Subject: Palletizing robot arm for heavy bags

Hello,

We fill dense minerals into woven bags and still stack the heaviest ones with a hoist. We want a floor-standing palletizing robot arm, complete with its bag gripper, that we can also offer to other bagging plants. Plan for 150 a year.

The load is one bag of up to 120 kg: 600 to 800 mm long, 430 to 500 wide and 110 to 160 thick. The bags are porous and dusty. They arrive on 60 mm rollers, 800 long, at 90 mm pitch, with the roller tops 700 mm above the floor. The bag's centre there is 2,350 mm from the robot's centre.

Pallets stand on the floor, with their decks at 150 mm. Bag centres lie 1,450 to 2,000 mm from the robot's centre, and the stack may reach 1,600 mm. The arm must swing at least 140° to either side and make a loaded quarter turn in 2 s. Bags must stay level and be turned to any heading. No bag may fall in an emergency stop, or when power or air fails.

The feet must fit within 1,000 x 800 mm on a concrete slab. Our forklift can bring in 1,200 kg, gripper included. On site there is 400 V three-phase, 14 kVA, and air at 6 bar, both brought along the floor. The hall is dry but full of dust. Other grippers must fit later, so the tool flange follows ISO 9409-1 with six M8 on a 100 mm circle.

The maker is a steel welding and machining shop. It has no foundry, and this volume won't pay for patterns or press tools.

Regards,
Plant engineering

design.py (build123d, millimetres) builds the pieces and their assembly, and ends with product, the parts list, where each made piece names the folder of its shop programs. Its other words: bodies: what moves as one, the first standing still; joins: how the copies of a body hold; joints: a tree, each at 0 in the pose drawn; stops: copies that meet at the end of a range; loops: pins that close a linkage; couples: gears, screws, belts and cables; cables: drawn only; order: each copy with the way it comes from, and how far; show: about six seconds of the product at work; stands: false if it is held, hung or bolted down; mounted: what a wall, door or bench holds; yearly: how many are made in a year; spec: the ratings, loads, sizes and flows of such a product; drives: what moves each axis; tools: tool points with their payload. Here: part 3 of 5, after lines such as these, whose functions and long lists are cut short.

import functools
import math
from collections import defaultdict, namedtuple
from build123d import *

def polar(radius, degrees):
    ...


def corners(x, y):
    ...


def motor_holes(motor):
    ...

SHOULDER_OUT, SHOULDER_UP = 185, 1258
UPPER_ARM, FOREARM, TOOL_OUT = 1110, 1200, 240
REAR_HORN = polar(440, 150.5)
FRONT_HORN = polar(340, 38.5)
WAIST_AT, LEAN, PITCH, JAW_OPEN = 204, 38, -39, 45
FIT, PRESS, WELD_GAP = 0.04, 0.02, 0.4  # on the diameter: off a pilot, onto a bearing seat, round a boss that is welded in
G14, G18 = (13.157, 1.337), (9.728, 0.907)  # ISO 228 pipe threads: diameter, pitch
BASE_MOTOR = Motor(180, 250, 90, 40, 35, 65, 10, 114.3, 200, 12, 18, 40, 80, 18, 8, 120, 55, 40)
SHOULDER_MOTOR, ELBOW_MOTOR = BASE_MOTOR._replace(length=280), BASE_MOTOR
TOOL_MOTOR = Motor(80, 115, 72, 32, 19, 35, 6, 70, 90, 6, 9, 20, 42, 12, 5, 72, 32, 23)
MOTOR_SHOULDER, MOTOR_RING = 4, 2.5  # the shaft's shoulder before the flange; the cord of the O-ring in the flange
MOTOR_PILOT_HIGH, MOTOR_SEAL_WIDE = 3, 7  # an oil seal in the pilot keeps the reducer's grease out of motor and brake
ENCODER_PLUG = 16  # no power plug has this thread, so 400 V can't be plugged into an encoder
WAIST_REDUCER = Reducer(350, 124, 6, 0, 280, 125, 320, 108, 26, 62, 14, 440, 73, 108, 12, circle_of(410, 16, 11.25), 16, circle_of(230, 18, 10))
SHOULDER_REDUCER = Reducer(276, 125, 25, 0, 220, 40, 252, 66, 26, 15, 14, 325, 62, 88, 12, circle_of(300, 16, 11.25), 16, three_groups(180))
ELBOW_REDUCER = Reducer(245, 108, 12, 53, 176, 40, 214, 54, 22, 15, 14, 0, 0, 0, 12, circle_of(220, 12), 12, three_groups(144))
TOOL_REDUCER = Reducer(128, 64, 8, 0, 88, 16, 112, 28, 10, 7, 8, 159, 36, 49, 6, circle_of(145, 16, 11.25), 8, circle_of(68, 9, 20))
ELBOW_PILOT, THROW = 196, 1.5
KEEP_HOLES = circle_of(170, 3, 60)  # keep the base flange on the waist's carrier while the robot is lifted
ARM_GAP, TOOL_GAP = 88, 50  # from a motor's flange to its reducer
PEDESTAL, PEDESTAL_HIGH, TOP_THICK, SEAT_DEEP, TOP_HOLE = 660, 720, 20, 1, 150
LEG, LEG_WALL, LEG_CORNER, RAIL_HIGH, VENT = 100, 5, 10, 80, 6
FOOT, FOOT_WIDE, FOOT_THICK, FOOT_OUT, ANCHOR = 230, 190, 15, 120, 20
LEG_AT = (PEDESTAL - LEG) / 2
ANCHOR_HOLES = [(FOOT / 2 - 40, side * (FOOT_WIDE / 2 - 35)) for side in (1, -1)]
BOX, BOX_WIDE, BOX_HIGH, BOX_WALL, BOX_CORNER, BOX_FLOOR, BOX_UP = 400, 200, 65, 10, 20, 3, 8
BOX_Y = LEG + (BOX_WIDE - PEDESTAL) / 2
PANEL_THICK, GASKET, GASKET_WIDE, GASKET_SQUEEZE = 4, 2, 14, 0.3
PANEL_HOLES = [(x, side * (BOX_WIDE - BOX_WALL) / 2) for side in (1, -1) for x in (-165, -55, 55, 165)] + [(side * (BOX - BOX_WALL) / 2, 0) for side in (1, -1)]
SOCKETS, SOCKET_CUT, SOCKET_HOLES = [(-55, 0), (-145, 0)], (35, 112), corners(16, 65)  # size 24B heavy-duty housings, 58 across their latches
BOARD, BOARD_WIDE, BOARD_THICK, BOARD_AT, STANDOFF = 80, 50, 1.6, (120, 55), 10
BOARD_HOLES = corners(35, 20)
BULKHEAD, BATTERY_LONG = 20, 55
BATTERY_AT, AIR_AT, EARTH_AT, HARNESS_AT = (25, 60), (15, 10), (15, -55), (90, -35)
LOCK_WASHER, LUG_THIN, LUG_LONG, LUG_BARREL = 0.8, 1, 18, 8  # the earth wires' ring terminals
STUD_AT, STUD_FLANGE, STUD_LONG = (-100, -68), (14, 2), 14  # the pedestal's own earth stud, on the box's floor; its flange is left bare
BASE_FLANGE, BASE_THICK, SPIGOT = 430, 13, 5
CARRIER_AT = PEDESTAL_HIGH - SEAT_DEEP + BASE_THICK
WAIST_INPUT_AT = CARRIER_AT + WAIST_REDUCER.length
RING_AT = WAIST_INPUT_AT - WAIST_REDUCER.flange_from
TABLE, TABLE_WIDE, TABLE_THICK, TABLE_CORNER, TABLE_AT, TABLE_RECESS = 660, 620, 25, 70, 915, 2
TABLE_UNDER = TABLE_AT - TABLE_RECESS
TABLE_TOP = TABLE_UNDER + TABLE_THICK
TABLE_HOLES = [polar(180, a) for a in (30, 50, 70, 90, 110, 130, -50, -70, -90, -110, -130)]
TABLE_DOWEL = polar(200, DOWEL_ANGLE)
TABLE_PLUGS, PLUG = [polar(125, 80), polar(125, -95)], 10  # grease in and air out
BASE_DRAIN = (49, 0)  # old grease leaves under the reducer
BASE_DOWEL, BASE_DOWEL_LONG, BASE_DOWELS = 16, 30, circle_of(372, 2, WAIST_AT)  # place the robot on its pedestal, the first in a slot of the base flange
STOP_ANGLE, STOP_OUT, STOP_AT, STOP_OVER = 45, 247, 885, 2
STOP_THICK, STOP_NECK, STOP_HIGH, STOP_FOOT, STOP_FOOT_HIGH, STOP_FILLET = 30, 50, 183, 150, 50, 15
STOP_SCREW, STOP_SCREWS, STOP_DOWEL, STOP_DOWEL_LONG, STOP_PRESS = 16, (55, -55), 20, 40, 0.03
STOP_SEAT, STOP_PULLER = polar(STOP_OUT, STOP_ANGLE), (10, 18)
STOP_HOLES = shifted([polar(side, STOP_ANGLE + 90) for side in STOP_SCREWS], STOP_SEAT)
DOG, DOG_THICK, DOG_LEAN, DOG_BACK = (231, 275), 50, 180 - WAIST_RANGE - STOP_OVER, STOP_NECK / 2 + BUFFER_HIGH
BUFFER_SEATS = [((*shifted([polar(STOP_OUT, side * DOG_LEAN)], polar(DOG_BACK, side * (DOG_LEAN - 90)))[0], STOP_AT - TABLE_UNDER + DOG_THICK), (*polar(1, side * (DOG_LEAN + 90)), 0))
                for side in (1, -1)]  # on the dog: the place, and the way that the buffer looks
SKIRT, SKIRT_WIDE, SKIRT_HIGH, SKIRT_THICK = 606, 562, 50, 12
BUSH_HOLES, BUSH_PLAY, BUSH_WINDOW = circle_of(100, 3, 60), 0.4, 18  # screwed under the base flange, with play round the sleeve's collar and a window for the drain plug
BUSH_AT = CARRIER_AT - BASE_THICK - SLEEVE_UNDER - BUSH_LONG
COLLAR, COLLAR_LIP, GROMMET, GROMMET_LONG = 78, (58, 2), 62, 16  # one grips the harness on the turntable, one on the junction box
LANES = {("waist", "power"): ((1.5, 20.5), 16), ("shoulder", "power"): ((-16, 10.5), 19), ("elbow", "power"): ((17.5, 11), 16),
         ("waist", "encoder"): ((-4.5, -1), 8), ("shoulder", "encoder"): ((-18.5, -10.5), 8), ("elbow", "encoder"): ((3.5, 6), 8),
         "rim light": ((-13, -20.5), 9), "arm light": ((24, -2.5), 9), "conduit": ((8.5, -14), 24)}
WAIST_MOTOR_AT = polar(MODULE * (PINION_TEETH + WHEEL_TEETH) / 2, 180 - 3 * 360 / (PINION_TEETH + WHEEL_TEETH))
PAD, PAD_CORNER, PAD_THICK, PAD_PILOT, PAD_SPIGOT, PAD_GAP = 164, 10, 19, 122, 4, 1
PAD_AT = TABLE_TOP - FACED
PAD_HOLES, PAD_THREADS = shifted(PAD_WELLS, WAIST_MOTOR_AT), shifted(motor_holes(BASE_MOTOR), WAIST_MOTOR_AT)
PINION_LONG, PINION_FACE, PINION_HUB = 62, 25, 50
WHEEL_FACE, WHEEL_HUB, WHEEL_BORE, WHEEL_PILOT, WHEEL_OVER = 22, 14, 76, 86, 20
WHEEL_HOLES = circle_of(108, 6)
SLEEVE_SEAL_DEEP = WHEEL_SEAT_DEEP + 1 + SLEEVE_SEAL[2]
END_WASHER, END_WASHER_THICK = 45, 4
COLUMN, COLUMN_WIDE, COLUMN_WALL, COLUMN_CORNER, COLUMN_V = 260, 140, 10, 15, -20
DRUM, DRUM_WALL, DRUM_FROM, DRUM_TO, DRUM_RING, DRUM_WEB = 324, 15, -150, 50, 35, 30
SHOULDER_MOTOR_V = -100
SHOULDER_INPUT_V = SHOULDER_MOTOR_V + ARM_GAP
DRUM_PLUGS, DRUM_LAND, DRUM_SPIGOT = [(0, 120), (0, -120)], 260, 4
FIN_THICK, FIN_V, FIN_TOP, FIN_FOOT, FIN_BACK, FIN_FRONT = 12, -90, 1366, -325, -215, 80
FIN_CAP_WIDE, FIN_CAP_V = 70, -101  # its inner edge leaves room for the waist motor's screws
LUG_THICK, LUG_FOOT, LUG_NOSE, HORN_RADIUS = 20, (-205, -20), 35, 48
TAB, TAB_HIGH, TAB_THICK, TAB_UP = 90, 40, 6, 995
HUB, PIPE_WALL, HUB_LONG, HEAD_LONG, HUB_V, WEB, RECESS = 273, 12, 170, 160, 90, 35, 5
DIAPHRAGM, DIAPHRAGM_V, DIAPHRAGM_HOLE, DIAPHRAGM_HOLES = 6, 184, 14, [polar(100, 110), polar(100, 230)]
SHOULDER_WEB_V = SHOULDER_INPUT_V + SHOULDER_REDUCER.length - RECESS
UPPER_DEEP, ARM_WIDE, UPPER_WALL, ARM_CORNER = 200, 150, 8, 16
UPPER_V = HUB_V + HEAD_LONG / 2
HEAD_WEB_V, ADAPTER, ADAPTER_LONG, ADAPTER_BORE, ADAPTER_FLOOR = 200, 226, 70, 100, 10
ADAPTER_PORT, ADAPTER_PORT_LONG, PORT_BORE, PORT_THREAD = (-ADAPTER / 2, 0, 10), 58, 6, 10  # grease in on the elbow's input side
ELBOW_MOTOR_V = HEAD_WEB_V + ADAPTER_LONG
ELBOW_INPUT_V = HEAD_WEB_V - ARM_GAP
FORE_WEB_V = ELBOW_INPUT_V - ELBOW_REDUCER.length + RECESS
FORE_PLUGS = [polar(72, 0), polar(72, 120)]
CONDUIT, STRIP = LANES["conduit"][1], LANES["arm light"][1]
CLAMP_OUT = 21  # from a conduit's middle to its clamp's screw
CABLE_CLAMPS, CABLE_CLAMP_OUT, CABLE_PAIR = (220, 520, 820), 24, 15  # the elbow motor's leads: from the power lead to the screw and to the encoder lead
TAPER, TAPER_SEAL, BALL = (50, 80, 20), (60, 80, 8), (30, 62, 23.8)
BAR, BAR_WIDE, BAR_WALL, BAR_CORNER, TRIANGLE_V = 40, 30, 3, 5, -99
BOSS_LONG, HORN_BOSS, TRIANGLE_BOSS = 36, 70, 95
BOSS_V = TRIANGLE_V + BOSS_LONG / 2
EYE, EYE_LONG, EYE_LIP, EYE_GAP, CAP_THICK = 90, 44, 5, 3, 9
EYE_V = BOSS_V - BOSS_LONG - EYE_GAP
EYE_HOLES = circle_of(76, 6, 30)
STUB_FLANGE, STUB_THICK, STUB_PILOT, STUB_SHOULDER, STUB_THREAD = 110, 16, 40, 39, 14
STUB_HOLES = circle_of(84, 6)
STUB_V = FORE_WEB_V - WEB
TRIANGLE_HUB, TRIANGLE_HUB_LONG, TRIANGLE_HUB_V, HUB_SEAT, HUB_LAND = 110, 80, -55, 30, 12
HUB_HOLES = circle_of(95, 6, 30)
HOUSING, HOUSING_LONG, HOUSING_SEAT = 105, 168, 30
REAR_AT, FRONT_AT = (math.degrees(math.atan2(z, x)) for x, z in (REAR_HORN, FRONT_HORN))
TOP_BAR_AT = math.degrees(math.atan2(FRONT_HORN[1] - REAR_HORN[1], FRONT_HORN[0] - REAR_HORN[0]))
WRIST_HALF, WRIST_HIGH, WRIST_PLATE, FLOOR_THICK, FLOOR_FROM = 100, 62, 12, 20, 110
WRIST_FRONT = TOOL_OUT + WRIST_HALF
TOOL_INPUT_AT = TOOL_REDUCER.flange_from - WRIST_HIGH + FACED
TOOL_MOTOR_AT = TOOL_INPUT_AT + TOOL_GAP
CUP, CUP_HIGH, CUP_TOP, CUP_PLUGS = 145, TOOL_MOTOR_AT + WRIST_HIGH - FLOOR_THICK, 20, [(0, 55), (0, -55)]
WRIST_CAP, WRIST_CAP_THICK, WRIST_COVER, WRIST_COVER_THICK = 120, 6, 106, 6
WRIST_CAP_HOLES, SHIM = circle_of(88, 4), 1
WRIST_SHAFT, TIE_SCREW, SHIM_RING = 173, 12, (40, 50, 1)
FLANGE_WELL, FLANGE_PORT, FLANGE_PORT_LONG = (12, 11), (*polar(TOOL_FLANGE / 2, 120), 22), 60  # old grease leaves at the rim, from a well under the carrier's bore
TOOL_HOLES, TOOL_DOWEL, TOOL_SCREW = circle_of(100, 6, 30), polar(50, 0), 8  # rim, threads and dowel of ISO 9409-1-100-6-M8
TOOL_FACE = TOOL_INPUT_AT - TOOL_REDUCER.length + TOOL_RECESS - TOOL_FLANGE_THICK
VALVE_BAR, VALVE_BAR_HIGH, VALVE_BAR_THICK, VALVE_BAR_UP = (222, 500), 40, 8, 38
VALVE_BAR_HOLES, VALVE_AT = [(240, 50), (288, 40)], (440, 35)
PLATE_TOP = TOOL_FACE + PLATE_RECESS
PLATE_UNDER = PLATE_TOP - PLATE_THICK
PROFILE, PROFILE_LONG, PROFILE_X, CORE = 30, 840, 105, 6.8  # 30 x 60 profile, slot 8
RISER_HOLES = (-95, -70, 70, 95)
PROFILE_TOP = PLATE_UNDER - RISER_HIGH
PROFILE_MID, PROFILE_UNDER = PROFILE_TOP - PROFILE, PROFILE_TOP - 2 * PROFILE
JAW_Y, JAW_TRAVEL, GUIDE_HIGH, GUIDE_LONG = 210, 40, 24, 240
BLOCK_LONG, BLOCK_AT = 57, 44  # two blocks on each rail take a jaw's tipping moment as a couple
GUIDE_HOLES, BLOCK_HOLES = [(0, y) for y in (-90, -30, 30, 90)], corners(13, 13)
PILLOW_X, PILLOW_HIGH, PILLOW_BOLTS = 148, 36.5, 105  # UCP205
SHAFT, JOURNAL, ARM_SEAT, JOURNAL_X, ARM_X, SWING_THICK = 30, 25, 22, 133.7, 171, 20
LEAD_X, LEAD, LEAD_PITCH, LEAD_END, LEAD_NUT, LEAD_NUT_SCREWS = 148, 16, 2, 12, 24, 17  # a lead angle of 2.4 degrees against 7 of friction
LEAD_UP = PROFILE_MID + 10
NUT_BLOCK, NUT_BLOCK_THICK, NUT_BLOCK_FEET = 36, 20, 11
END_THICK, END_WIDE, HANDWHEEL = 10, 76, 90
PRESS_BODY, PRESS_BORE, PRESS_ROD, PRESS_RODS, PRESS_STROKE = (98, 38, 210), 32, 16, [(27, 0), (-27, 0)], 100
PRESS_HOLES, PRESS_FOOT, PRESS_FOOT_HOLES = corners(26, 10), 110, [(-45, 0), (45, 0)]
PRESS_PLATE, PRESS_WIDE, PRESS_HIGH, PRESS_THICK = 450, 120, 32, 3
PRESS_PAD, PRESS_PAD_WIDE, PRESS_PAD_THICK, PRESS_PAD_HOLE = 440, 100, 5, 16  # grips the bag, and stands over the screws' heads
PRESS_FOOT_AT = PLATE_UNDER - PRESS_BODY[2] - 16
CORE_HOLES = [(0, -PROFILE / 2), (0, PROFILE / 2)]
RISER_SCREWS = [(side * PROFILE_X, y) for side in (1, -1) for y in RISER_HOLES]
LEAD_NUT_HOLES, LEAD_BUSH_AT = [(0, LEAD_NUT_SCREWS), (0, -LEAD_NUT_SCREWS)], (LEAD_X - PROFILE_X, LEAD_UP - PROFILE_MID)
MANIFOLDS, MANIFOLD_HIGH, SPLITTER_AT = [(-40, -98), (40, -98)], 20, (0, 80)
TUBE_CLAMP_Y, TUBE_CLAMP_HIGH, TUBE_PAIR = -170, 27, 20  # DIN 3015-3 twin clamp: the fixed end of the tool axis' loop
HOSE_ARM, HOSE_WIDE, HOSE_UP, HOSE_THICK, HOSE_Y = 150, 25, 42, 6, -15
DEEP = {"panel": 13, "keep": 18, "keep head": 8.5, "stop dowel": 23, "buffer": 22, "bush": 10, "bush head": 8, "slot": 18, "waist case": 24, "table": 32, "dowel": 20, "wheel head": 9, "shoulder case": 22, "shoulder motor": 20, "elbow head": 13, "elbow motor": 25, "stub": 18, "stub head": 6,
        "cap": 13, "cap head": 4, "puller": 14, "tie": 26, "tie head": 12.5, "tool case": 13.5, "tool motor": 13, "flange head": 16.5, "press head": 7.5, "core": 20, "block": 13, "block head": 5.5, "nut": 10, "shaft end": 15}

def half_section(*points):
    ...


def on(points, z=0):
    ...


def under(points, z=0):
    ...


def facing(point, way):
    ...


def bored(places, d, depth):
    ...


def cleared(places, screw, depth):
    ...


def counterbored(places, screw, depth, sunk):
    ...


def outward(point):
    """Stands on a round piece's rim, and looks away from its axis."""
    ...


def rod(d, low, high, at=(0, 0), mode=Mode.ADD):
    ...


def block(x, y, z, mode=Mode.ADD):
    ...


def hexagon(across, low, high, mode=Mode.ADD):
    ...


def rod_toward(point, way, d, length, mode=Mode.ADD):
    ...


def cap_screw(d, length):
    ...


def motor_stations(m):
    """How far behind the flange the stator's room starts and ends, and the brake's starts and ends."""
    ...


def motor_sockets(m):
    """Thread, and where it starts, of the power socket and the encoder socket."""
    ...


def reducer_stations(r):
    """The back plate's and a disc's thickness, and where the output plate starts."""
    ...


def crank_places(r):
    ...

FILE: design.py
def silencer():
    with BuildPart() as piece:
        rod(G18[0], -6, 0)
        hexagon(12, 0, 4)
        revolve(half_section((0, 4), (5.5, 4), (4, 12, 1), (0, 12)), Axis.Z)
    return piece.part


VALVE_PORTS = [((0, -17.5, 11), -1, G14), ((11.25, 17.5, 11), 1, G14), ((-11.25, 17.5, 11), 1, G14), ((19.5, -17.5, 11), -1, G18), ((-19.5, -17.5, 11), -1, G18)]


def valve_body():
    with BuildPart() as body:
        block((-33.5, 33.5), (-17.5, 17.5), (0, 22))
        rod_toward((-30, 0, 11), (1, 0, 0), 9, 60, Mode.SUBTRACT)
        for point, way, thread in VALVE_PORTS:
            bored([facing(point, (0, way, 0))], thread[0], 10)
            bored([facing(point, (0, way, 0))], 6, 17.5)
        bored(under([(11, -13), (-11, -13)]), 4.3, 22)
    return body.part


def valve_coil():
    with BuildPart() as coil:
        block((33.5, 47.5), (-15, 15), (0, 22))
        block((47.5, 76.5), (-12.5, 14.5), (0, 22))
        block((48, 76), (-42.5, -12.5), (0.5, 21.5))
        rod_toward((76.5, 0, 11), (1, 0, 0), 15, 8)
        rod_toward((48, -31, 11), (-1, 0, 0), 14, 12)
    return coil.part


def valve_cover():
    with BuildPart() as cover:
        block((-38.5, -33.5), (-15, 15), (0, 22))
    return cover.part


def manifold():
    with BuildPart() as piece:
        block((-20, 20), (-11, 11), (0, MANIFOLD_HIGH))
        cleared(under([(0, 0)]), 5, MANIFOLD_HIGH)
    return piece.part


def tube_clamp():
    with BuildPart() as clamp:
        block((-15, 15), (-18, 18), (0, TUBE_CLAMP_HIGH))
        for side in (1, -1):
            rod_toward((-15, side * TUBE_PAIR / 2, TUBE_CLAMP_HIGH / 2), (1, 0, 0), 10, 30, Mode.SUBTRACT)
        cleared(under([(0, 0)]), 6, TUBE_CLAMP_HIGH)
    return clamp.part


def pillow_housing():
    with BuildPart() as housing:
        with BuildSketch(Plane.XZ):
            Polygon((-40, 0), (40, 0), (40, 15), (33, PILLOW_HIGH), (-33, PILLOW_HIGH), (-40, 15), align=None)
            with Locations((0, PILLOW_HIGH)):
                Circle(34.5)
        extrude(amount=13.5, both=True)
        with BuildSketch():
            RectangleRounded(140, 38, 8)
            with Locations((PILLOW_BOLTS / 2, 0), (-PILLOW_BOLTS / 2, 0)):
                SlotOverall(18, 13, mode=Mode.SUBTRACT)
        extrude(amount=15)
        rod_toward((0, -20, PILLOW_HIGH), (0, 1, 0), 33.76, 40, Mode.SUBTRACT)
        rod_toward((0, -5, PILLOW_HIGH), (0, 1, 0), 43.06, 10, Mode.SUBTRACT)
    return housing.part


def pillow_ring():
    with BuildPart() as inner:
        rod_toward((0, -19.8, PILLOW_HIGH), (0, 1, 0), 33.7, 34.1)
        rod_toward((0, -4.97, PILLOW_HIGH), (0, 1, 0), 43, 9.94)  # the balls
        rod_toward((0, -19.8, PILLOW_HIGH), (0, 1, 0), JOURNAL, 34.1, Mode.SUBTRACT)
        rod_toward((0, -16.6, PILLOW_HIGH), (0, 0, 1), 5, 20, Mode.SUBTRACT)
    return inner.part


def guide_section(play):
    half = [(7.5 + play, 0), (7.5 + play, 6), (6 + play, 7.5), (7.5 + play, 9), (7.5 + play, 12.5 + play)]
    return Face(Wire.make_polygon([(x, -GUIDE_LONG / 2, z) for x, z in half + [(-x, z) for x, z in half[::-1]]]))


def guide_rail():
    with BuildPart() as rail:
        extrude(guide_section(0), GUIDE_LONG, dir=(0, 1, 0))
        for side in (1, -1):
            block((-7.5, 7.5), sorted((side * (BLOCK_AT + BLOCK_LONG / 2 + JAW_TRAVEL), side * GUIDE_LONG / 2)), (12.5, 18))
        counterbored(on(GUIDE_HOLES, 12.5), 4, 12.5, 4.5)
    return rail.part


def guide_block():
    with BuildPart() as piece:
        block((-17, 17), (-BLOCK_LONG / 2, BLOCK_LONG / 2), (4.5, GUIDE_HIGH))
        extrude(guide_section(0.02), GUIDE_LONG, dir=(0, 1, 0), mode=Mode.SUBTRACT)
        bored(on(BLOCK_HOLES, GUIDE_HIGH), 4, 8)
    return piece.part


def slot_nut(d):
    with BuildPart() as nut:
        with BuildSketch(Plane.XZ):
            Polygon((8.1, -2.2), (-8.1, -2.2), (-8.1, -4.9), (-4.4, -8.6), (4.4, -8.6), (8.1, -4.9), align=None)
        extrude(amount=10, both=True)
        bored(on([(0, 0)]), d, 9)
    return nut.part


def lead_screw():
    shoulder, end = PROFILE_LONG / 2 - 0.2, (LEAD_END - FIT) / 2
    with BuildPart() as screw:
        revolve(half_section((0, -shoulder - 10), (end, -shoulder - 10, 0.5), (end, -shoulder), (LEAD / 2, -shoulder), (LEAD / 2, shoulder), (end, shoulder), (end, shoulder + 36, 0.5), (0, shoulder + 36)), Axis.Z)
    return screw.part


def lead_nut():
    with BuildPart() as nut:
        with BuildSketch():
            SlotOverall(2 * LEAD_NUT_SCREWS + 12, LEAD_NUT + 4, rotation=90)
        extrude(amount=5)
        rod(LEAD_NUT - FIT, -NUT_BLOCK_THICK, 0)
        rod(LEAD + 0.06, -NUT_BLOCK_THICK, 5, mode=Mode.SUBTRACT)
        cleared(under(LEAD_NUT_HOLES), 4, 5)
    return nut.part


def handwheel():
    rim, grip = HANDWHEEL / 2, polar(HANDWHEEL / 2 - 7, -60)
    with BuildPart() as wheel:
        with BuildSketch(Plane.XZ) as section:
            with Locations((rim - 6.5, 28)):
                RectangleRounded(13, 14, 5)
        revolve(section.sketch, Axis.Z)
        with BuildSketch(Plane.XY.offset(26.5)):
            Rectangle(2 * rim - 20, 22, rotation=-60)
        extrude(amount=3)
        rod(28, 0, 32)
        with Locations(grip):
            add(Solid.revolve(half_section((0, 30), (3, 30), (3, 36), (7, 38), (9, 74), (7, 82), (0, 82)), 360, Axis.Z))
        rod(LEAD_END, 0, 32, mode=Mode.SUBTRACT)
        rod_toward((0, 0, 9), (1, 0, 0), 5, 15, Mode.SUBTRACT)
    return wheel.part


PRESS_PORTS, PRESS_GUIDE, PRESS_PISTON = (75, 165), 40, 15  # the rods run in bushes as long as the guide


def press_body():
    """The rods point to +z, the ports to +y."""
    wide, thick, long = PRESS_BODY
    with BuildPart() as body:
        with BuildSketch():
            RectangleRounded(wide, thick, 12)
            with Locations(*corners(13, thick / 2)):
                Rectangle(5, 6, mode=Mode.SUBTRACT)
        extrude(amount=long)
        bored(on(PRESS_RODS, long - PRESS_GUIDE), PRESS_BORE, PRESS_STROKE + PRESS_PISTON)
        bored(on(PRESS_RODS, long), PRESS_ROD + FIT, PRESS_GUIDE)
        bored(under(PRESS_HOLES), 5, 14)
        bored([facing((0, thick / 2, z), (0, 1, 0)) for z in PRESS_PORTS], G14[0], 12)
    return body.part


def press_slide():
    wide, thick, long = PRESS_BODY
    piston = long - PRESS_GUIDE - PRESS_STROKE
    with BuildPart() as slide:
        block((-PRESS_FOOT / 2, PRESS_FOOT / 2), (1 - thick / 2, thick / 2 - 1), (long + 4, long + 16))
        for at in PRESS_RODS:
            rod(PRESS_ROD, piston, long + 4, at)
            rod(PRESS_BORE - FIT, piston - PRESS_PISTON, piston, at)
        bored(on(PRESS_FOOT_HOLES, long + 16), 8, 12)
    return slide.part


# ---- Bought: connectors and clips
HOOD_MOUTH = (0, -82, 62)


def base_socket():
    with BuildPart() as socket:
        block((-22, 22), (-70, 70), (0, 4))
        block((-21.5, 21.5), (-60, 60), (4, 28))
        block((-17, 17), (-54, 54), (-14, 0))
        block((-29, 29), (-45, 45), (14, 20))
        for side in (1, -1):
            block(sorted((side * 23, side * 29)), (-45, 45), (20, 38))  # the latches
        cleared(under(SOCKET_HOLES), 4, 4)
    return socket.part


def base_hood():
    with BuildPart() as hood:
        with BuildSketch(Plane.XY.offset(28)):
            RectangleRounded(43, 120, 5)
        extrude(amount=60)
        rod_toward(HOOD_MOUTH, (0, 1, 0), 42, 30)
    return hood.part


def bulkhead_union():
    with BuildPart() as union:
        hexagon(24, 0, 6)
        rod(16, 6, 18)
        rod(BULKHEAD, -18, 0)
        rod(10, -18, 18, mode=Mode.SUBTRACT)
    return union.part


def bulkhead_nut():
    with BuildPart() as nut:
        hexagon(24, 0, 6)
        rod(BULKHEAD, 0, 6, mode=Mode.SUBTRACT)
    return nut.part


def standoff():
    with BuildPart() as post:
        hexagon(5.5, 0, STANDOFF)
        rod(3, -5, 0)
        bored(on([(0, 0)], STANDOFF), 3, 6)
    return post.part


def cable_grommet():
    with BuildPart() as grommet:
        rod(GROMMET + 2 * PRESS, 0, GROMMET_LONG)  # as squeezed in its collar; its slits are left off
        for lane, d in LANES.values():
            rod(d, 0, GROMMET_LONG, lane, Mode.SUBTRACT)
    return grommet.part


def ring_terminal():
    with BuildPart() as lug:
        rod(12, 0, LUG_THIN)
        block((-LUG_LONG / 2 - 1, 0), (-2.5, 2.5), (0, LUG_THIN))
        rod_toward((-LUG_LONG / 2, 0, LUG_BARREL / 2 - 0.4), (-1, 0, 0), LUG_BARREL, LUG_LONG / 2)
        rod(6.4, 0, LUG_THIN, mode=Mode.SUBTRACT)
    return lug.part


def earth_stud():
    flange, thick = STUD_FLANGE
    with BuildPart() as stud:
        revolve(half_section((0, 0), (flange / 2, 0), (flange / 2, thick), (3, thick), (3, STUD_LONG, 0.5), (0, STUD_LONG)), Axis.Z)
    return stud.part


def battery():
    with BuildPart() as holder:
        revolve(half_section((0, -BATTERY_LONG), (9, -BATTERY_LONG, 1), (9, -18), (BULKHEAD / 2, -18), (BULKHEAD / 2, 0), (14, 0), (14, 4), (12, 4), (12, 14, 1.5), (0, 14)), Axis.Z)
    return holder.part


STRIP_UP, CONDUIT_UP = STRIP / 2 + 3, CONDUIT / 2 + 1.5


def strip_clip():
    with BuildPart() as clip:
        block((-10, 10), (-10, 10), (0, 2.5))
        block((-6, 6), (-7, 7), (2.5, STRIP + 5))
        rod_toward((-10, 0, STRIP_UP), (1, 0, 0), STRIP + 0.6, 20, Mode.SUBTRACT)
    return clip.part


def conduit_clamp():
    with BuildPart() as clamp:
        rod_toward((-6, 0, CONDUIT_UP), (1, 0, 0), CONDUIT + 2.8, 12)
        block((-6, 6), (0, CLAMP_OUT + 7), (0, 1.5))
        rod_toward((-6, 0, CONDUIT_UP), (1, 0, 0), CONDUIT + 0.6, 12, Mode.SUBTRACT)
        cleared(under([(0, CLAMP_OUT)]), 5, 1.5)
    return clamp.part


PAIR_LANES = {kind: ((y, LANES["elbow", kind][1] / 2 + 1.5), LANES["elbow", kind][1]) for kind, y in (("power", 0), ("encoder", CABLE_PAIR))}


def cable_clamp():
    with BuildPart() as clamp:
        block((-6, 6), (-CABLE_CLAMP_OUT - 7, CABLE_PAIR), (0, 1.5))
        for over, mode in ((2.8, Mode.ADD), (0.2, Mode.SUBTRACT)):
            for (y, z), d in PAIR_LANES.values():
                rod_toward((-6, y, z), (1, 0, 0), d + over, 12, mode)
        cleared(under([(0, -CABLE_CLAMP_OUT)]), 5, 1.5)
    return clamp.part


def cable_tie(first, second, wide):
    """Round two leads along x, the second above the first; drawn up tight, it bites into both."""
    thick, head, bite = wide / 4, 1.6 * wide, 0.6
    with BuildPart() as tie:
        with BuildSketch(Plane.YZ):
            for over, mode in ((thick - bite, Mode.ADD), (-bite, Mode.SUBTRACT)):
                low, high = first / 2 + over, second / 2 + over
                lean = math.degrees(math.asin((first - second) / (first + second)))
                with BuildLine():
                    foot = CenterArc((0, 0), low, lean, -180 - 2 * lean)
                    crown = CenterArc((0, (first + second) / 2), high, lean, 180 - 2 * lean)
                    Line(foot @ 0, crown @ 0)
                    Line(foot @ 1, crown @ 1)
                make_face(mode=mode)
        extrude(amount=wide / 2, both=True)
        under_lead = bite - first / 2 - thick / 2
        block((-head / 2, head / 2), (-head / 2, head / 2), (under_lead - wide, under_lead))
    return tie.part


COUPLER_SIZES = {"power": (26, 70), "encoder": (20, 56)}  # across the nut, and long


def lead_coupler(nut, long):
    gland, body, middle = nut / 2 - 4, nut / 2 - 2, long / 2
    with BuildPart() as coupler:
        revolve(half_section((0, 0), (gland, 0, 1), (gland, 8), (body, 8), (body, middle - 6), (nut / 2, middle - 6, 1), (nut / 2, middle + 6, 1), (body, middle + 6), (body, long - 8),
                             (gland, long - 8), (gland, long, 1), (0, long)), Axis.Z)
    return coupler.part


# ---- Where each copy stands, and on which body
def left(v):
    """z points to the arm's left."""
    return Pos(0, v, 0) * Rot(-90, 0, 0)


def right(v):
    """z points to the arm's right, y up."""
    return Pos(0, v, 0) * Rot(90, 0, 0)


def along(u, z):
    return Pos(u, 0, z)


def raised(degrees):
    return Rot(0, -degrees, 0)


def frame(origin, x, z):
    return Location(Plane(origin=origin, x_dir=x, z_dir=z))


def within(base, places):
    return [base * place for place in places]


FLIP = Rot(180, 0, 0)
TURRET = Rot(0, 0, WAIST_AT)
SHOULDER = TURRET * along(SHOULDER_OUT, SHOULDER_UP)
UPPER = SHOULDER * raised(90 - LEAN)
HEAD = UPPER * Pos(UPPER_ARM, 0, 0)
ELBOW = SHOULDER * along(*polar(UPPER_ARM, 90 - LEAN))
FORE = ELBOW * raised(PITCH)
WRIST = ELBOW * along(*polar(FOREARM, PITCH))
TOOL = WRIST * Pos(TOOL_OUT, 0, 0)
GRIP = Pos(TOOL.position)

BOX_AT = Pos(0, BOX_Y, BOX_UP)
PANEL_AT = BOX_AT * Pos(0, 0, BOX_HIGH + GASKET - GASKET_SQUEEZE)
LOWER_GROMMET = PANEL_AT * Pos(*HARNESS_AT, PANEL_THICK + COLLAR_LIP[1]) * TURRET
UPPER_GROMMET = TURRET * Pos(0, 0, TABLE_TOP + COLLAR_LIP[1])
WAIST_MOTOR_FRAME = TURRET * Pos(*WAIST_MOTOR_AT, PAD_AT + PAD_THICK) * FLIP
SHOULDER_MOTOR_FRAME = SHOULDER * left(SHOULDER_MOTOR_V)
ELBOW_MOTOR_FRAME = HEAD * right(ELBOW_MOTOR_V) * Rot(0, 0, -90)
TOOL_MOTOR_FRAME = TOOL * Pos(0, 0, TOOL_MOTOR_AT) * FLIP
VALVE = WRIST * frame((VALVE_AT[0], WRIST_HALF + VALVE_BAR_THICK, VALVE_AT[1]), (1, 0, 0), (0, 1, 0))
PRESS_FRAME = GRIP * Pos(0, 0, PLATE_UNDER) * FLIP
SIDES = {"far": GRIP, "near": GRIP * Rot(0, 0, 180)}
PIVOTS = [(SHOULDER * along(*REAR_HORN), "turret", "rear rod"), (ELBOW * along(*REAR_HORN), "triangle", "rear rod"),
          (ELBOW * along(*FRONT_HORN), "triangle", "front rod"), (WRIST * along(*FRONT_HORN), "wrist", "front rod")]
PLACES, SCREWS, PLUG_FRAMES = defaultdict(list), {}, {}
PLUG_NAMES = {BASE_MOTOR.power_plug: "Large plug", TOOL_MOTOR.power_plug: "Power plug", ENCODER_PLUG: "Small plug"}


def place(name, body, *places):
    PLACES[name] += [(body, where) for where in places]


def screws(name, d, length, body, places):
    SCREWS[name] = (d, length)
    place(name, body, *places)


def copies(name, piece=None):
    piece = piece or cap_screw(*SCREWS[name])
    return [where * piece for _, where in PLACES[name]]


def place_motor(name, m, at, body, rotor):
    front, wall, brake, back = motor_stations(m)
    for part in ("housing", "stator", "cover"):
        place(f"{name} {part}", body, at)
    place(f"{name} rotor", rotor, at)
    place(f"{name} bearing", body, at * Pos(0, 0, -front), at * Pos(0, 0, -brake))
    place(f"{name} seal", body, at * Pos(0, 0, MOTOR_PILOT_HIGH - MOTOR_SEAL_WIDE))
    place(f"{name} brake", body, at * Pos(0, 0, -back))
    place(f"{name} encoder", body, at * Pos(0, 0, -m.length) * FLIP)
    place(f"{name} O-ring", body, at * Pos(0, 0, -1))


def place_plugs(axis, m, at, body, leads):
    for kind, (d, (x, y, z)) in zip(("power", "encoder"), motor_sockets(m)):
        PLUG_FRAMES[axis, kind] = (d, at * frame((x - 8, y, z), (0, leads, 0), (-1, 0, 0)))
        place(PLUG_NAMES[d], body, PLUG_FRAMES[axis, kind][1])


def place_reducer(name, r, case_at, case, carrier_at, carrier):
    back, disc, front = reducer_stations(r)
    place(f"{name} reducer case", case, case_at)
    place(f"{name} reducer bearing", case, case_at * Pos(0, 0, 2), case_at * Pos(0, 0, front))
    place(f"{name} reducer seal", case, case_at * Pos(0, 0, r.length - r.nose - 1) * FLIP)
    place(f"{name} reducer carrier", carrier, carrier_at)
    place(f"{name} reducer disc", carrier, carrier_at * Pos(THROW, 0, back + 1), carrier_at * Pos(-THROW, 0, front - 1 - disc))
    place(f"{name} reducer crank", carrier, *within(carrier_at, on(crank_places(r))))


# Pedestal
for x, y in corners(LEG_AT, LEG_AT):
    sx, sy = math.copysign(1, x), math.copysign(1, y)
    foot = Pos(sx * (PEDESTAL / 2 + FOOT_OUT - FOOT / 2), sy * (PEDESTAL / 2 + 8 - FOOT_WIDE / 2), 0) * Rot(0, 0, 90 - 90 * sx)
    place("Foot plate", "base", foot)
    place("Anchor", "base", *within(foot, on(ANCHOR_HOLES)))
    place("Leg", "base", frame((x, y, FOOT_THICK), (0, 0, 1), (-sx, 0, 0)))
for z in (FOOT_THICK + RAIL_HIGH / 2, PEDESTAL_HIGH - TOP_THICK - RAIL_HIGH / 2):
    place("Cross rail", "base", *[Rot(0, 0, 90 * k) * Pos(0, LEG_AT, z) for k in range(4)])
place("Top plate", "base", Pos(0, 0, PEDESTAL_HIGH - TOP_THICK))
place("Box wall", "base", BOX_AT)
place("Box floor", "base", BOX_AT * Pos(0, 0, -BOX_FLOOR))
place("Panel gasket", "base", BOX_AT * Pos(0, 0, BOX_HIGH))
place("Connector panel", "base", PANEL_AT)
place("Panel collar", "base", PANEL_AT * Pos(*HARNESS_AT, PANEL_THICK))
place("Cable grommet", "base", LOWER_GROMMET)
screws("Panel screw", 5, 16, "base", within(PANEL_AT, on(PANEL_HOLES, PANEL_THICK)))
SOCKET_FRAMES = dict(zip(("Power", "Signal"), within(PANEL_AT, on(SOCKETS, PANEL_THICK))))
for name, socket in SOCKET_FRAMES.items():
    place(f"{name} socket", "base", socket)
    place(f"{name} hood", "base", socket)
    screws("Socket screw", 4, 8, "base", within(socket, on(SOCKET_HOLES, 4)))
BOARD_FRAME, BATTERY_FRAME = PANEL_AT * Pos(*BOARD_AT, -STANDOFF) * FLIP, PANEL_AT * Pos(*BATTERY_AT, PANEL_THICK)
place("Standoff", "base", *within(BOARD_FRAME, on(BOARD_HOLES, -STANDOFF)))
place("Battery board", "base", BOARD_FRAME)
place("Battery", "base", BATTERY_FRAME)
place("Battery nut", "base", *within(PANEL_AT, under([BATTERY_AT])))
screws("Board screw", 3, 6, "base", within(BOARD_FRAME, on(BOARD_HOLES, BOARD_THICK)))
EARTH_FRAME = PANEL_AT * Pos(*EARTH_AT, -LOCK_WASHER) * FLIP
place("Earth lock washer", "base", EARTH_FRAME * FLIP)
place("Earth lug", "base", EARTH_FRAME)
screws("Earth screw", 6, 12, "base", [EARTH_FRAME * Pos(0, 0, LUG_THIN)])
place("Earth nut", "base", *within(PANEL_AT, on([EARTH_AT], PANEL_THICK)))
STUD_FRAME = BOX_AT * Pos(*STUD_AT, STUD_FLANGE[1])
place("Earth stud", "base", BOX_AT * Pos(*STUD_AT, 0))
place("Earth lug", "base", STUD_FRAME)
place("Earth lock washer", "base", STUD_FRAME * Pos(0, 0, LUG_THIN))
place("Earth nut", "base", STUD_FRAME * Pos(0, 0, LUG_THIN + LOCK_WASHER))
place("Air inlet", "base", *within(PANEL_AT, on([AIR_AT], PANEL_THICK)))
place("Air inlet nut", "base", *within(PANEL_AT, under([AIR_AT])))

# Waist
FLANGE_FRAME = Pos(0, 0, CARRIER_AT - BASE_THICK)
place("Base flange", "base", FLANGE_FRAME)
place("Cable sleeve", "base", FLANGE_FRAME)
place("Sleeve bush", "base", Pos(0, 0, BUSH_AT))
screws("Bush screw", 5, 20, "base", under(BUSH_HOLES, BUSH_AT + DEEP["bush head"]))
screws("Base flange screw", 8, 20, "base", within(FLANGE_FRAME, under(KEEP_HOLES, DEEP["keep head"])))
place("Grease plug", "base", *within(FLANGE_FRAME, under([BASE_DRAIN])))
place("Stop pin", "base", Rot(0, 0, STOP_ANGLE) * frame((STOP_OUT - STOP_THICK / 2, 0, PEDESTAL_HIGH), (0, 1, 0), (1, 0, 0)))
place("Stop dowel", "base", Pos(*STOP_SEAT, PEDESTAL_HIGH - TOP_THICK))
screws("Stop screw", STOP_SCREW, 70, "base", on(STOP_HOLES, PEDESTAL_HIGH + STOP_FOOT_HIGH))
place("Base dowel", "base", *on(BASE_DOWELS, PEDESTAL_HIGH - TOP_THICK))
screws("Base screw", 16, 60, "base", under(WAIST_REDUCER.out_holes, PEDESTAL_HIGH - TOP_THICK))
WAIST_FRAME = Pos(0, 0, WAIST_INPUT_AT) * FLIP
place_reducer("Waist", WAIST_REDUCER, TURRET * WAIST_FRAME, "turret", WAIST_FRAME, "base")
place("Waist reducer input bearing", "base", WAIST_FRAME * Pos(0, 0, 8))
place("Waist reducer input gear", "centre gear", TURRET * WAIST_FRAME)
WHEEL = TURRET * Pos(0, 0, WAIST_INPUT_AT + WHEEL_OVER)
place("Centre gear", "centre gear", WHEEL)
screws("Centre gear screw", 8, 40, "centre gear", within(WHEEL, on(WHEEL_HOLES, WHEEL_HUB + WHEEL_FACE - DEEP["wheel head"])))
place("Centre bearing inner ring", "centre gear", TURRET * Pos(0, 0, TABLE_AT))
place("Centre bearing outer ring", "turret", TURRET * Pos(0, 0, TABLE_AT))
screws("Waist case screw", 12, 55, "turret", within(TURRET * WAIST_FRAME, on(WAIST_REDUCER.case_holes, WAIST_REDUCER.flange_to)))
place("Base ring", "turret", TURRET * Pos(0, 0, RING_AT))
place("Table dowel", "turret", *within(TURRET, on([TABLE_DOWEL], TABLE_AT - 15)))
screws("Table screw", 16, 50, "turret", within(TURRET, on(TABLE_HOLES, TABLE_TOP) + on(PAD_HOLES, PAD_AT)))
place("Sleeve seal", "turret", TURRET * Pos(0, 0, TABLE_UNDER + SLEEVE_SEAL_DEEP) * FLIP)
place("Grease plug", "turret", *within(TURRET, on(TABLE_PLUGS, TABLE_TOP)))
place_motor("Base motor", BASE_MOTOR, WAIST_MOTOR_FRAME, "turret", "waist rotor")
place_plugs("waist", BASE_MOTOR, WAIST_MOTOR_FRAME, "turret", -1)
screws("Waist motor screw", 12, 55, "turret", within(WAIST_MOTOR_FRAME, under(motor_holes(BASE_MOTOR), -BASE_MOTOR.flange)))
PINION_END = WAIST_MOTOR_FRAME * Pos(0, 0, MOTOR_SHOULDER + PINION_LONG)
place("Waist pinion", "waist rotor", PINION_END * FLIP)
place("End washer", "waist rotor", PINION_END)
screws("End screw", 8, 16, "waist rotor", [PINION_END * Pos(0, 0, END_WASHER_THICK)])

# Turntable
place("Turntable", "turret", TURRET * Pos(0, 0, TABLE_UNDER))
place("Harness collar", "turret", TURRET * Pos(0, 0, TABLE_TOP))
place("Cable grommet", "turret", UPPER_GROMMET)
place("Long skirt", "turret", *[TURRET * Pos(0, side * (SKIRT_WIDE - SKIRT_THICK) / 2, TABLE_UNDER - SKIRT_HIGH / 2) for side in (1, -1)])
place("Short skirt", "turret", *[TURRET * Pos(side * (SKIRT - SKIRT_THICK) / 2, 0, TABLE_UNDER - SKIRT_HIGH / 2) * Rot(0, 0, 90) for side in (1, -1)])
DOG_FRAME = Rot(0, 0, STOP_ANGLE + 180) * Pos(0, 0, TABLE_UNDER - DOG_THICK)
place("Stop dog", "turret", DOG_FRAME)
place("Stop buffer", "turret", *[DOG_FRAME * facing(*seat) for seat in BUFFER_SEATS])
place("Motor pad", "turret", TURRET * Pos(*WAIST_MOTOR_AT, PAD_AT))
place("Column", "turret", SHOULDER * raised(-90) * right(COLUMN_V))
place("Drum", "turret", SHOULDER * left(DRUM_FROM))
place("Drum ring", "turret", SHOULDER * left(DRUM_TO - DRUM_RING))
place("Drum web", "turret", SHOULDER_MOTOR_FRAME)
place("Fin", "turret", TURRET * right(FIN_V))
place("Fin cap", "turret", TURRET * Pos(0, FIN_CAP_V, FIN_TOP))
place("Horn lug", "turret", TURRET * right(FIN_V + (LUG_THICK - FIN_THICK) / 2))
place("Horn boss", "turret", PIVOTS[0][0] * right(BOSS_V))
place("Cable tab", "turret", TURRET * along(SHOULDER_OUT - COLUMN / 2, TAB_UP) * right(COLUMN_V + COLUMN_WIDE / 2 + TAB_THICK))
place("Grease plug", "turret", *within(SHOULDER_MOTOR_FRAME, under(DRUM_PLUGS)))

# Shoulder and upper arm
place_motor("Shoulder motor", SHOULDER_MOTOR, SHOULDER_MOTOR_FRAME, "turret", "shoulder rotor")
place_plugs("shoulder", SHOULDER_MOTOR, SHOULDER_MOTOR_FRAME, "turret", 1)
screws("Shoulder motor screw", 12, 35, "turret", within(SHOULDER_MOTOR_FRAME, under(motor_holes(SHOULDER_MOTOR), -SHOULDER_MOTOR.flange)))
place("Shoulder input gear", "shoulder rotor", SHOULDER_MOTOR_FRAME)
screws("Input gear screw", 8, 35, "shoulder rotor", [SHOULDER_MOTOR_FRAME * Pos(0, 0, ARM_GAP - 2)])
place_reducer("Shoulder", SHOULDER_REDUCER, SHOULDER * left(SHOULDER_INPUT_V), "turret", UPPER * left(SHOULDER_INPUT_V), "upper arm")
screws("Shoulder case screw", 12, 45, "turret", within(SHOULDER * left(SHOULDER_INPUT_V), on(SHOULDER_REDUCER.case_holes, SHOULDER_REDUCER.flange_to)))
SHOULDER_WEB = UPPER * left(SHOULDER_WEB_V)
place("Shoulder web", "upper arm", SHOULDER_WEB)
screws("Upper arm screw", 16, 55, "upper arm", within(SHOULDER_WEB, on(SHOULDER_REDUCER.out_holes, WEB)))
place("Grease plug", "upper arm", SHOULDER_WEB * Pos(0, 0, WEB))
place("Hub pipe", "upper arm", UPPER * left(HUB_V))
place("Hub diaphragm", "upper arm", UPPER * left(DIAPHRAGM_V))
place("Upper arm tube", "upper arm", UPPER * right(UPPER_V))
place("Elbow pipe", "upper arm", HEAD * left(HUB_V))
place("Head web", "upper arm", HEAD * right(HEAD_WEB_V))

# Elbow and forearm
place_motor("Elbow motor", ELBOW_MOTOR, ELBOW_MOTOR_FRAME, "upper arm", "elbow rotor")
place_plugs("elbow", ELBOW_MOTOR, ELBOW_MOTOR_FRAME, "upper arm", -1)
place("Motor adapter", "upper arm", ELBOW_MOTOR_FRAME)
place("Taper plug", "upper arm", ELBOW_MOTOR_FRAME * outward(ADAPTER_PORT))
screws("Elbow motor screw", 12, 110, "upper arm", within(ELBOW_MOTOR_FRAME, under(motor_holes(ELBOW_MOTOR), -ELBOW_MOTOR.flange)))
place("Elbow input gear", "elbow rotor", ELBOW_MOTOR_FRAME)
screws("Elbow gear screw", 8, 110, "elbow rotor", [ELBOW_MOTOR_FRAME * Pos(0, 0, ADAPTER_LONG + ARM_GAP - 2)])
place_reducer("Elbow", ELBOW_REDUCER, HEAD * right(ELBOW_INPUT_V), "upper arm", FORE * right(ELBOW_INPUT_V), "forearm")
screws("Elbow case screw", 12, 45, "upper arm", within(HEAD * right(HEAD_WEB_V), under(ELBOW_REDUCER.case_holes, DEEP["elbow head"])))
place("Forearm web", "forearm", FORE * right(FORE_WEB_V))
screws("Forearm screw", 12, 50, "forearm", within(FORE * right(STUB_V), on(ELBOW_REDUCER.out_holes)))
place("Grease plug", "forearm", *within(FORE * right(STUB_V), on(FORE_PLUGS)))
place("Elbow pipe", "forearm", FORE * right(HEAD_LONG - ARM_WIDE / 2) * Rot(0, 0, -90))
place("Forearm tube", "forearm", FORE * right(0))
place("Pivot housing", "forearm", WRIST * right(HOUSING_LONG / 2))
place("Stub shaft", "forearm", FORE * right(STUB_V))
screws("Stub screw", 10, 25, "forearm", within(FORE * right(STUB_V), on(STUB_HOLES, STUB_THICK - DEEP["stub head"])))

# Triangle and rods
HUB_FRAME = ELBOW * right(TRIANGLE_HUB_V)
place("Triangle hub", "triangle", HUB_FRAME)
for seat in (HUB_FRAME * Pos(0, 0, HUB_SEAT) * FLIP, HUB_FRAME * Pos(0, 0, HUB_SEAT + HUB_LAND)):
    place("Taper cup", "triangle", seat)
    place("Taper cone", "forearm", seat)
place("Pivot seal", "triangle", HUB_FRAME)
place("Hub nut", "forearm", HUB_FRAME * Pos(0, 0, HUB_SEAT + HUB_LAND + TAPER[2]))
place("Hub cap", "triangle", HUB_FRAME * Pos(0, 0, TRIANGLE_HUB_LONG))
screws("Hub cap screw", 6, 16, "triangle", within(HUB_FRAME, on(HUB_HOLES, TRIANGLE_HUB_LONG + CAP_THICK - DEEP["cap head"])))
place("Triangle boss", "triangle", PIVOTS[1][0] * right(BOSS_V), PIVOTS[2][0] * right(BOSS_V))
place("Top bar", "triangle", PIVOTS[1][0] * raised(TOP_BAR_AT) * right(TRIANGLE_V))
place("Rear strut", "triangle", ELBOW * raised(REAR_AT) * right(TRIANGLE_V))
place("Front strut", "triangle", ELBOW * raised(FRONT_AT) * right(TRIANGLE_V))
place("Rear rod tube", "rear rod", PIVOTS[0][0] * raised(90 - LEAN) * right(EYE_V - EYE_LONG / 2))
place("Front rod tube", "front rod", PIVOTS[2][0] * raised(PITCH) * right(EYE_V - EYE_LONG / 2))
for pivot, holder, link in PIVOTS:
    eye = pivot * right(EYE_V)
    place("Pivot pin", holder, pivot * right(BOSS_V))
    place("Pin spacer", holder, pivot * right(BOSS_V - BOSS_LONG))
    place("Rod eye", link, eye)
    place("Eye bearing outer ring", link, eye * Pos(0, 0, EYE_LIP))
    place("Eye bearing inner ring", holder, eye * Pos(0, 0, EYE_LIP))
    place("Pin nut", holder, eye * Pos(0, 0, EYE_LIP + BALL[2]))
    place("Eye cap", link, eye * Pos(0, 0, EYE_LONG))
    screws("Eye cap screw", 6, 16, link, within(eye, on(EYE_HOLES, EYE_LONG + CAP_THICK - DEEP["cap head"])))

# Wrist
for side in (left, lambda v: right(-v)):
    place("Taper cup", "forearm", WRIST * side(HOUSING_LONG / 2 - HOUSING_SEAT))
    place("Taper cone", "wrist", WRIST * side(HOUSING_LONG / 2 - HOUSING_SEAT))
    place("Pivot seal", "forearm", WRIST * side(HOUSING_LONG / 2) * FLIP)
    place("Wrist shim", "wrist", WRIST * side(WRIST_HALF))
    place("Shim ring", "wrist", WRIST * side(WRIST_SHAFT / 2))
    place("Wrist cap", "wrist", WRIST * side(WRIST_HALF + SHIM))
    cover = WRIST * side(WRIST_HALF + SHIM + WRIST_CAP_THICK)
    screws("Wrist shaft screw", TIE_SCREW, 30, "wrist", [cover * Pos(0, 0, -DEEP["tie head"])])
    place("Wrist cover", "wrist", cover)
    screws("Wrist cap screw", 8, 20, "wrist", within(cover, on(WRIST_CAP_HOLES, WRIST_COVER_THICK - DEEP["cap head"])))
place("Wrist shaft", "wrist", WRIST * right(WRIST_SHAFT / 2))
place("Plain cheek", "wrist", WRIST * right(WRIST_HALF))
place("Horn cheek", "wrist", WRIST * right(WRIST_PLATE - WRIST_HALF))
place("Horn boss", "wrist", PIVOTS[3][0] * right(BOSS_V))
place("Wrist front", "wrist", WRIST * frame((WRIST_FRONT - WRIST_PLATE, 0, 0), (0, 1, 0), (1, 0, 0)))
place("Wrist floor", "wrist", TOOL * Pos(0, 0, -WRIST_HIGH))
place("Motor cup", "wrist", TOOL * Pos(0, 0, FLOOR_THICK - WRIST_HIGH))
place("Grease plug", "wrist", *within(TOOL, on(CUP_PLUGS, TOOL_MOTOR_AT)))
place_motor("Tool motor", TOOL_MOTOR, TOOL_MOTOR_FRAME, "wrist", "tool rotor")
place_plugs("tool", TOOL_MOTOR, TOOL_MOTOR_FRAME, "wrist", -1)
screws("Tool motor screw", 6, 20, "wrist", within(TOOL_MOTOR_FRAME, under(motor_holes(TOOL_MOTOR), -TOOL_MOTOR.flange)))
place("Tool input gear", "tool rotor", TOOL_MOTOR_FRAME)
screws("Tool gear screw", 5, 25, "tool rotor", [TOOL_MOTOR_FRAME * Pos(0, 0, TOOL_GAP - 2)])
TOOL_FRAME = Pos(0, 0, TOOL_INPUT_AT) * FLIP
place_reducer("Tool", TOOL_REDUCER, TOOL * TOOL_FRAME, "wrist", GRIP * TOOL_FRAME, "gripper")
screws("Tool case screw", 6, 25, "wrist", within(TOOL * TOOL_FRAME, on(TOOL_REDUCER.case_holes, TOOL_REDUCER.flange_to)))
place("Tool flange", "gripper", GRIP * Pos(0, 0, TOOL_FACE))
screws("Flange screw", 8, 25, "gripper", within(GRIP, under(TOOL_REDUCER.out_holes, TOOL_FACE + DEEP["flange head"])))
place("Taper plug", "gripper", GRIP * Pos(0, 0, TOOL_FACE) * outward(FLANGE_PORT))
place("Flange dowel", "gripper", *within(GRIP, on([TOOL_DOWEL], TOOL_FACE - 8)))
place("Valve bracket", "wrist", WRIST * right(WRIST_HALF + VALVE_BAR_THICK))
screws("Valve bracket screw", 6, 16, "wrist", [WRIST * along(*hole) * left(WRIST_HALF + VALVE_BAR_THICK) for hole in VALVE_BAR_HOLES])
for part in ("body", "coil", "cover"):
    place(f"Valve {part}", "wrist", VALVE)
screws("Valve screw", 4, 30, "wrist", within(VALVE, on([(11, -13), (-11, -13)], 22)))
for point, way, thread in VALVE_PORTS:
    place("Valve fitting" if thread is G14 else "Silencer", "wrist", VALVE * facing(point, (0, way, 0)))

# Gripper frame
place("Gripper plate", "gripper", GRIP * Pos(0, 0, PLATE_UNDER))
screws("Gripper screw", TOOL_SCREW, 25, "gripper", within(GRIP, under(TOOL_HOLES, PLATE_UNDER)))
screws("Riser screw", 6, 70, "gripper", within(GRIP, on(RISER_SCREWS, PLATE_TOP)))
for x in (PROFILE_X, -PROFILE_X):
    place("Riser", "gripper", GRIP * Pos(x, 0, PROFILE_TOP) * Rot(0, 0, 90))
    place("Gripper rail", "gripper", GRIP * frame((x, PROFILE_LONG / 2, PROFILE_MID), (1, 0, 0), (0, -1, 0)))
    place("Slot nut", "gripper", *within(GRIP, on([(x, y) for y in RISER_HOLES], PROFILE_TOP)))
    for name, y in (("far", JAW_Y), ("near", -JAW_Y)):
        guide = GRIP * Pos(x, y, PROFILE_UNDER) * FLIP
        place("Guide rail", "gripper", guide)
        place("Guide block", f"{name} carriage", *within(guide, on([(0, -BLOCK_AT), (0, BLOCK_AT)])))
        place("Guide nut", "gripper", *within(guide, on(GUIDE_HOLES)))
        screws("Guide screw", 4, 16, "gripper", within(guide, on(GUIDE_HOLES, 8)))
HOSE_FRAME = GRIP * frame((-PROFILE_X - PROFILE / 2, HOSE_Y, PROFILE_MID), (0, 0, 1), (-1, 0, 0))
place("Hose bracket", "gripper", HOSE_FRAME)
place("Slot nut", "gripper", *within(HOSE_FRAME, on([(y, x) for x, y in CORE_HOLES])))
screws("Hose bracket screw", 6, 14, "gripper", within(HOSE_FRAME, on([(y, x) for x, y in CORE_HOLES], HOSE_THICK)))
place("Manifold", "gripper", *within(GRIP, under(MANIFOLDS, PLATE_UNDER)))
place("Switch splitter", "gripper", *within(GRIP, under([SPLITTER_AT], PLATE_UNDER)))
screws("Manifold screw", 5, 30, "gripper", within(GRIP, under([*MANIFOLDS, SPLITTER_AT], PLATE_UNDER - MANIFOLD_HIGH)))
TUBE_CLAMP = GRIP * Pos(-PROFILE_X, TUBE_CLAMP_Y, PROFILE_TOP)
place("Tube clamp", "gripper", TUBE_CLAMP)
place("Slot nut", "gripper", TUBE_CLAMP)
screws("Tube clamp screw", 6, 35, "gripper", [TUBE_CLAMP * Pos(0, 0, TUBE_CLAMP_HIGH)])
place("Press cylinder body", "gripper", PRESS_FRAME)
place("Press cylinder slide", "press", PRESS_FRAME)
screws("Press cylinder screw", 5, 16, "gripper", within(GRIP, on(PRESS_HOLES, PLATE_TOP - DEEP["press head"])))
place("Press plate", "press", GRIP * Pos(0, 0, PRESS_FOOT_AT - PRESS_THICK) * Rot(0, 0, 90))
place("Press pad", "press", GRIP * Pos(0, 0, PRESS_FOOT_AT - PRESS_THICK - PRESS_PAD_THICK))
place("Press plate screw", "press", *within(GRIP, under(PRESS_FOOT_HOLES, PRESS_FOOT_AT - PRESS_THICK)))

# Jaw spacing
LEAD_FRAME = GRIP * frame((LEAD_X, 0, LEAD_UP), (1, 0, 0), (0, -1, 0))
WHEEL_FRAME = LEAD_FRAME * Pos(0, 0, PROFILE_LONG / 2 + END_THICK + 1)
place("Lead screw", "handwheel", LEAD_FRAME)
place("Handwheel", "handwheel", WHEEL_FRAME)
place("Handwheel screw", "handwheel", WHEEL_FRAME * facing(((LEAD_END - FIT) / 2 + 8, 0, 9), (1, 0, 0)))
for z in (PROFILE_LONG / 2, -PROFILE_LONG / 2 - END_THICK):
    end = GRIP * frame((PROFILE_X, -z, PROFILE_MID), (1, 0, 0), (0, -1, 0))
    place("End plate", "gripper", end)
    place("Lead bush", "gripper", LEAD_FRAME * Pos(0, 0, z))
    screws("End plate screw", 8, 25, "gripper", within(end, on(CORE_HOLES, END_THICK) if z > 0 else under(CORE_HOLES)))

# Jaws
CYLINDERS, PORTS, JAWS = {}, {}, {}
AIR_UNITS = ("Check valve", "Flow control")


def place_air_unit(cylinder, unit, body, port):
    PORTS[cylinder, unit] = port
    place(f"{unit} body", body, port)
    place(f"{unit} knob", body, port * facing((0, 14, 20), (0, 1, 0)))
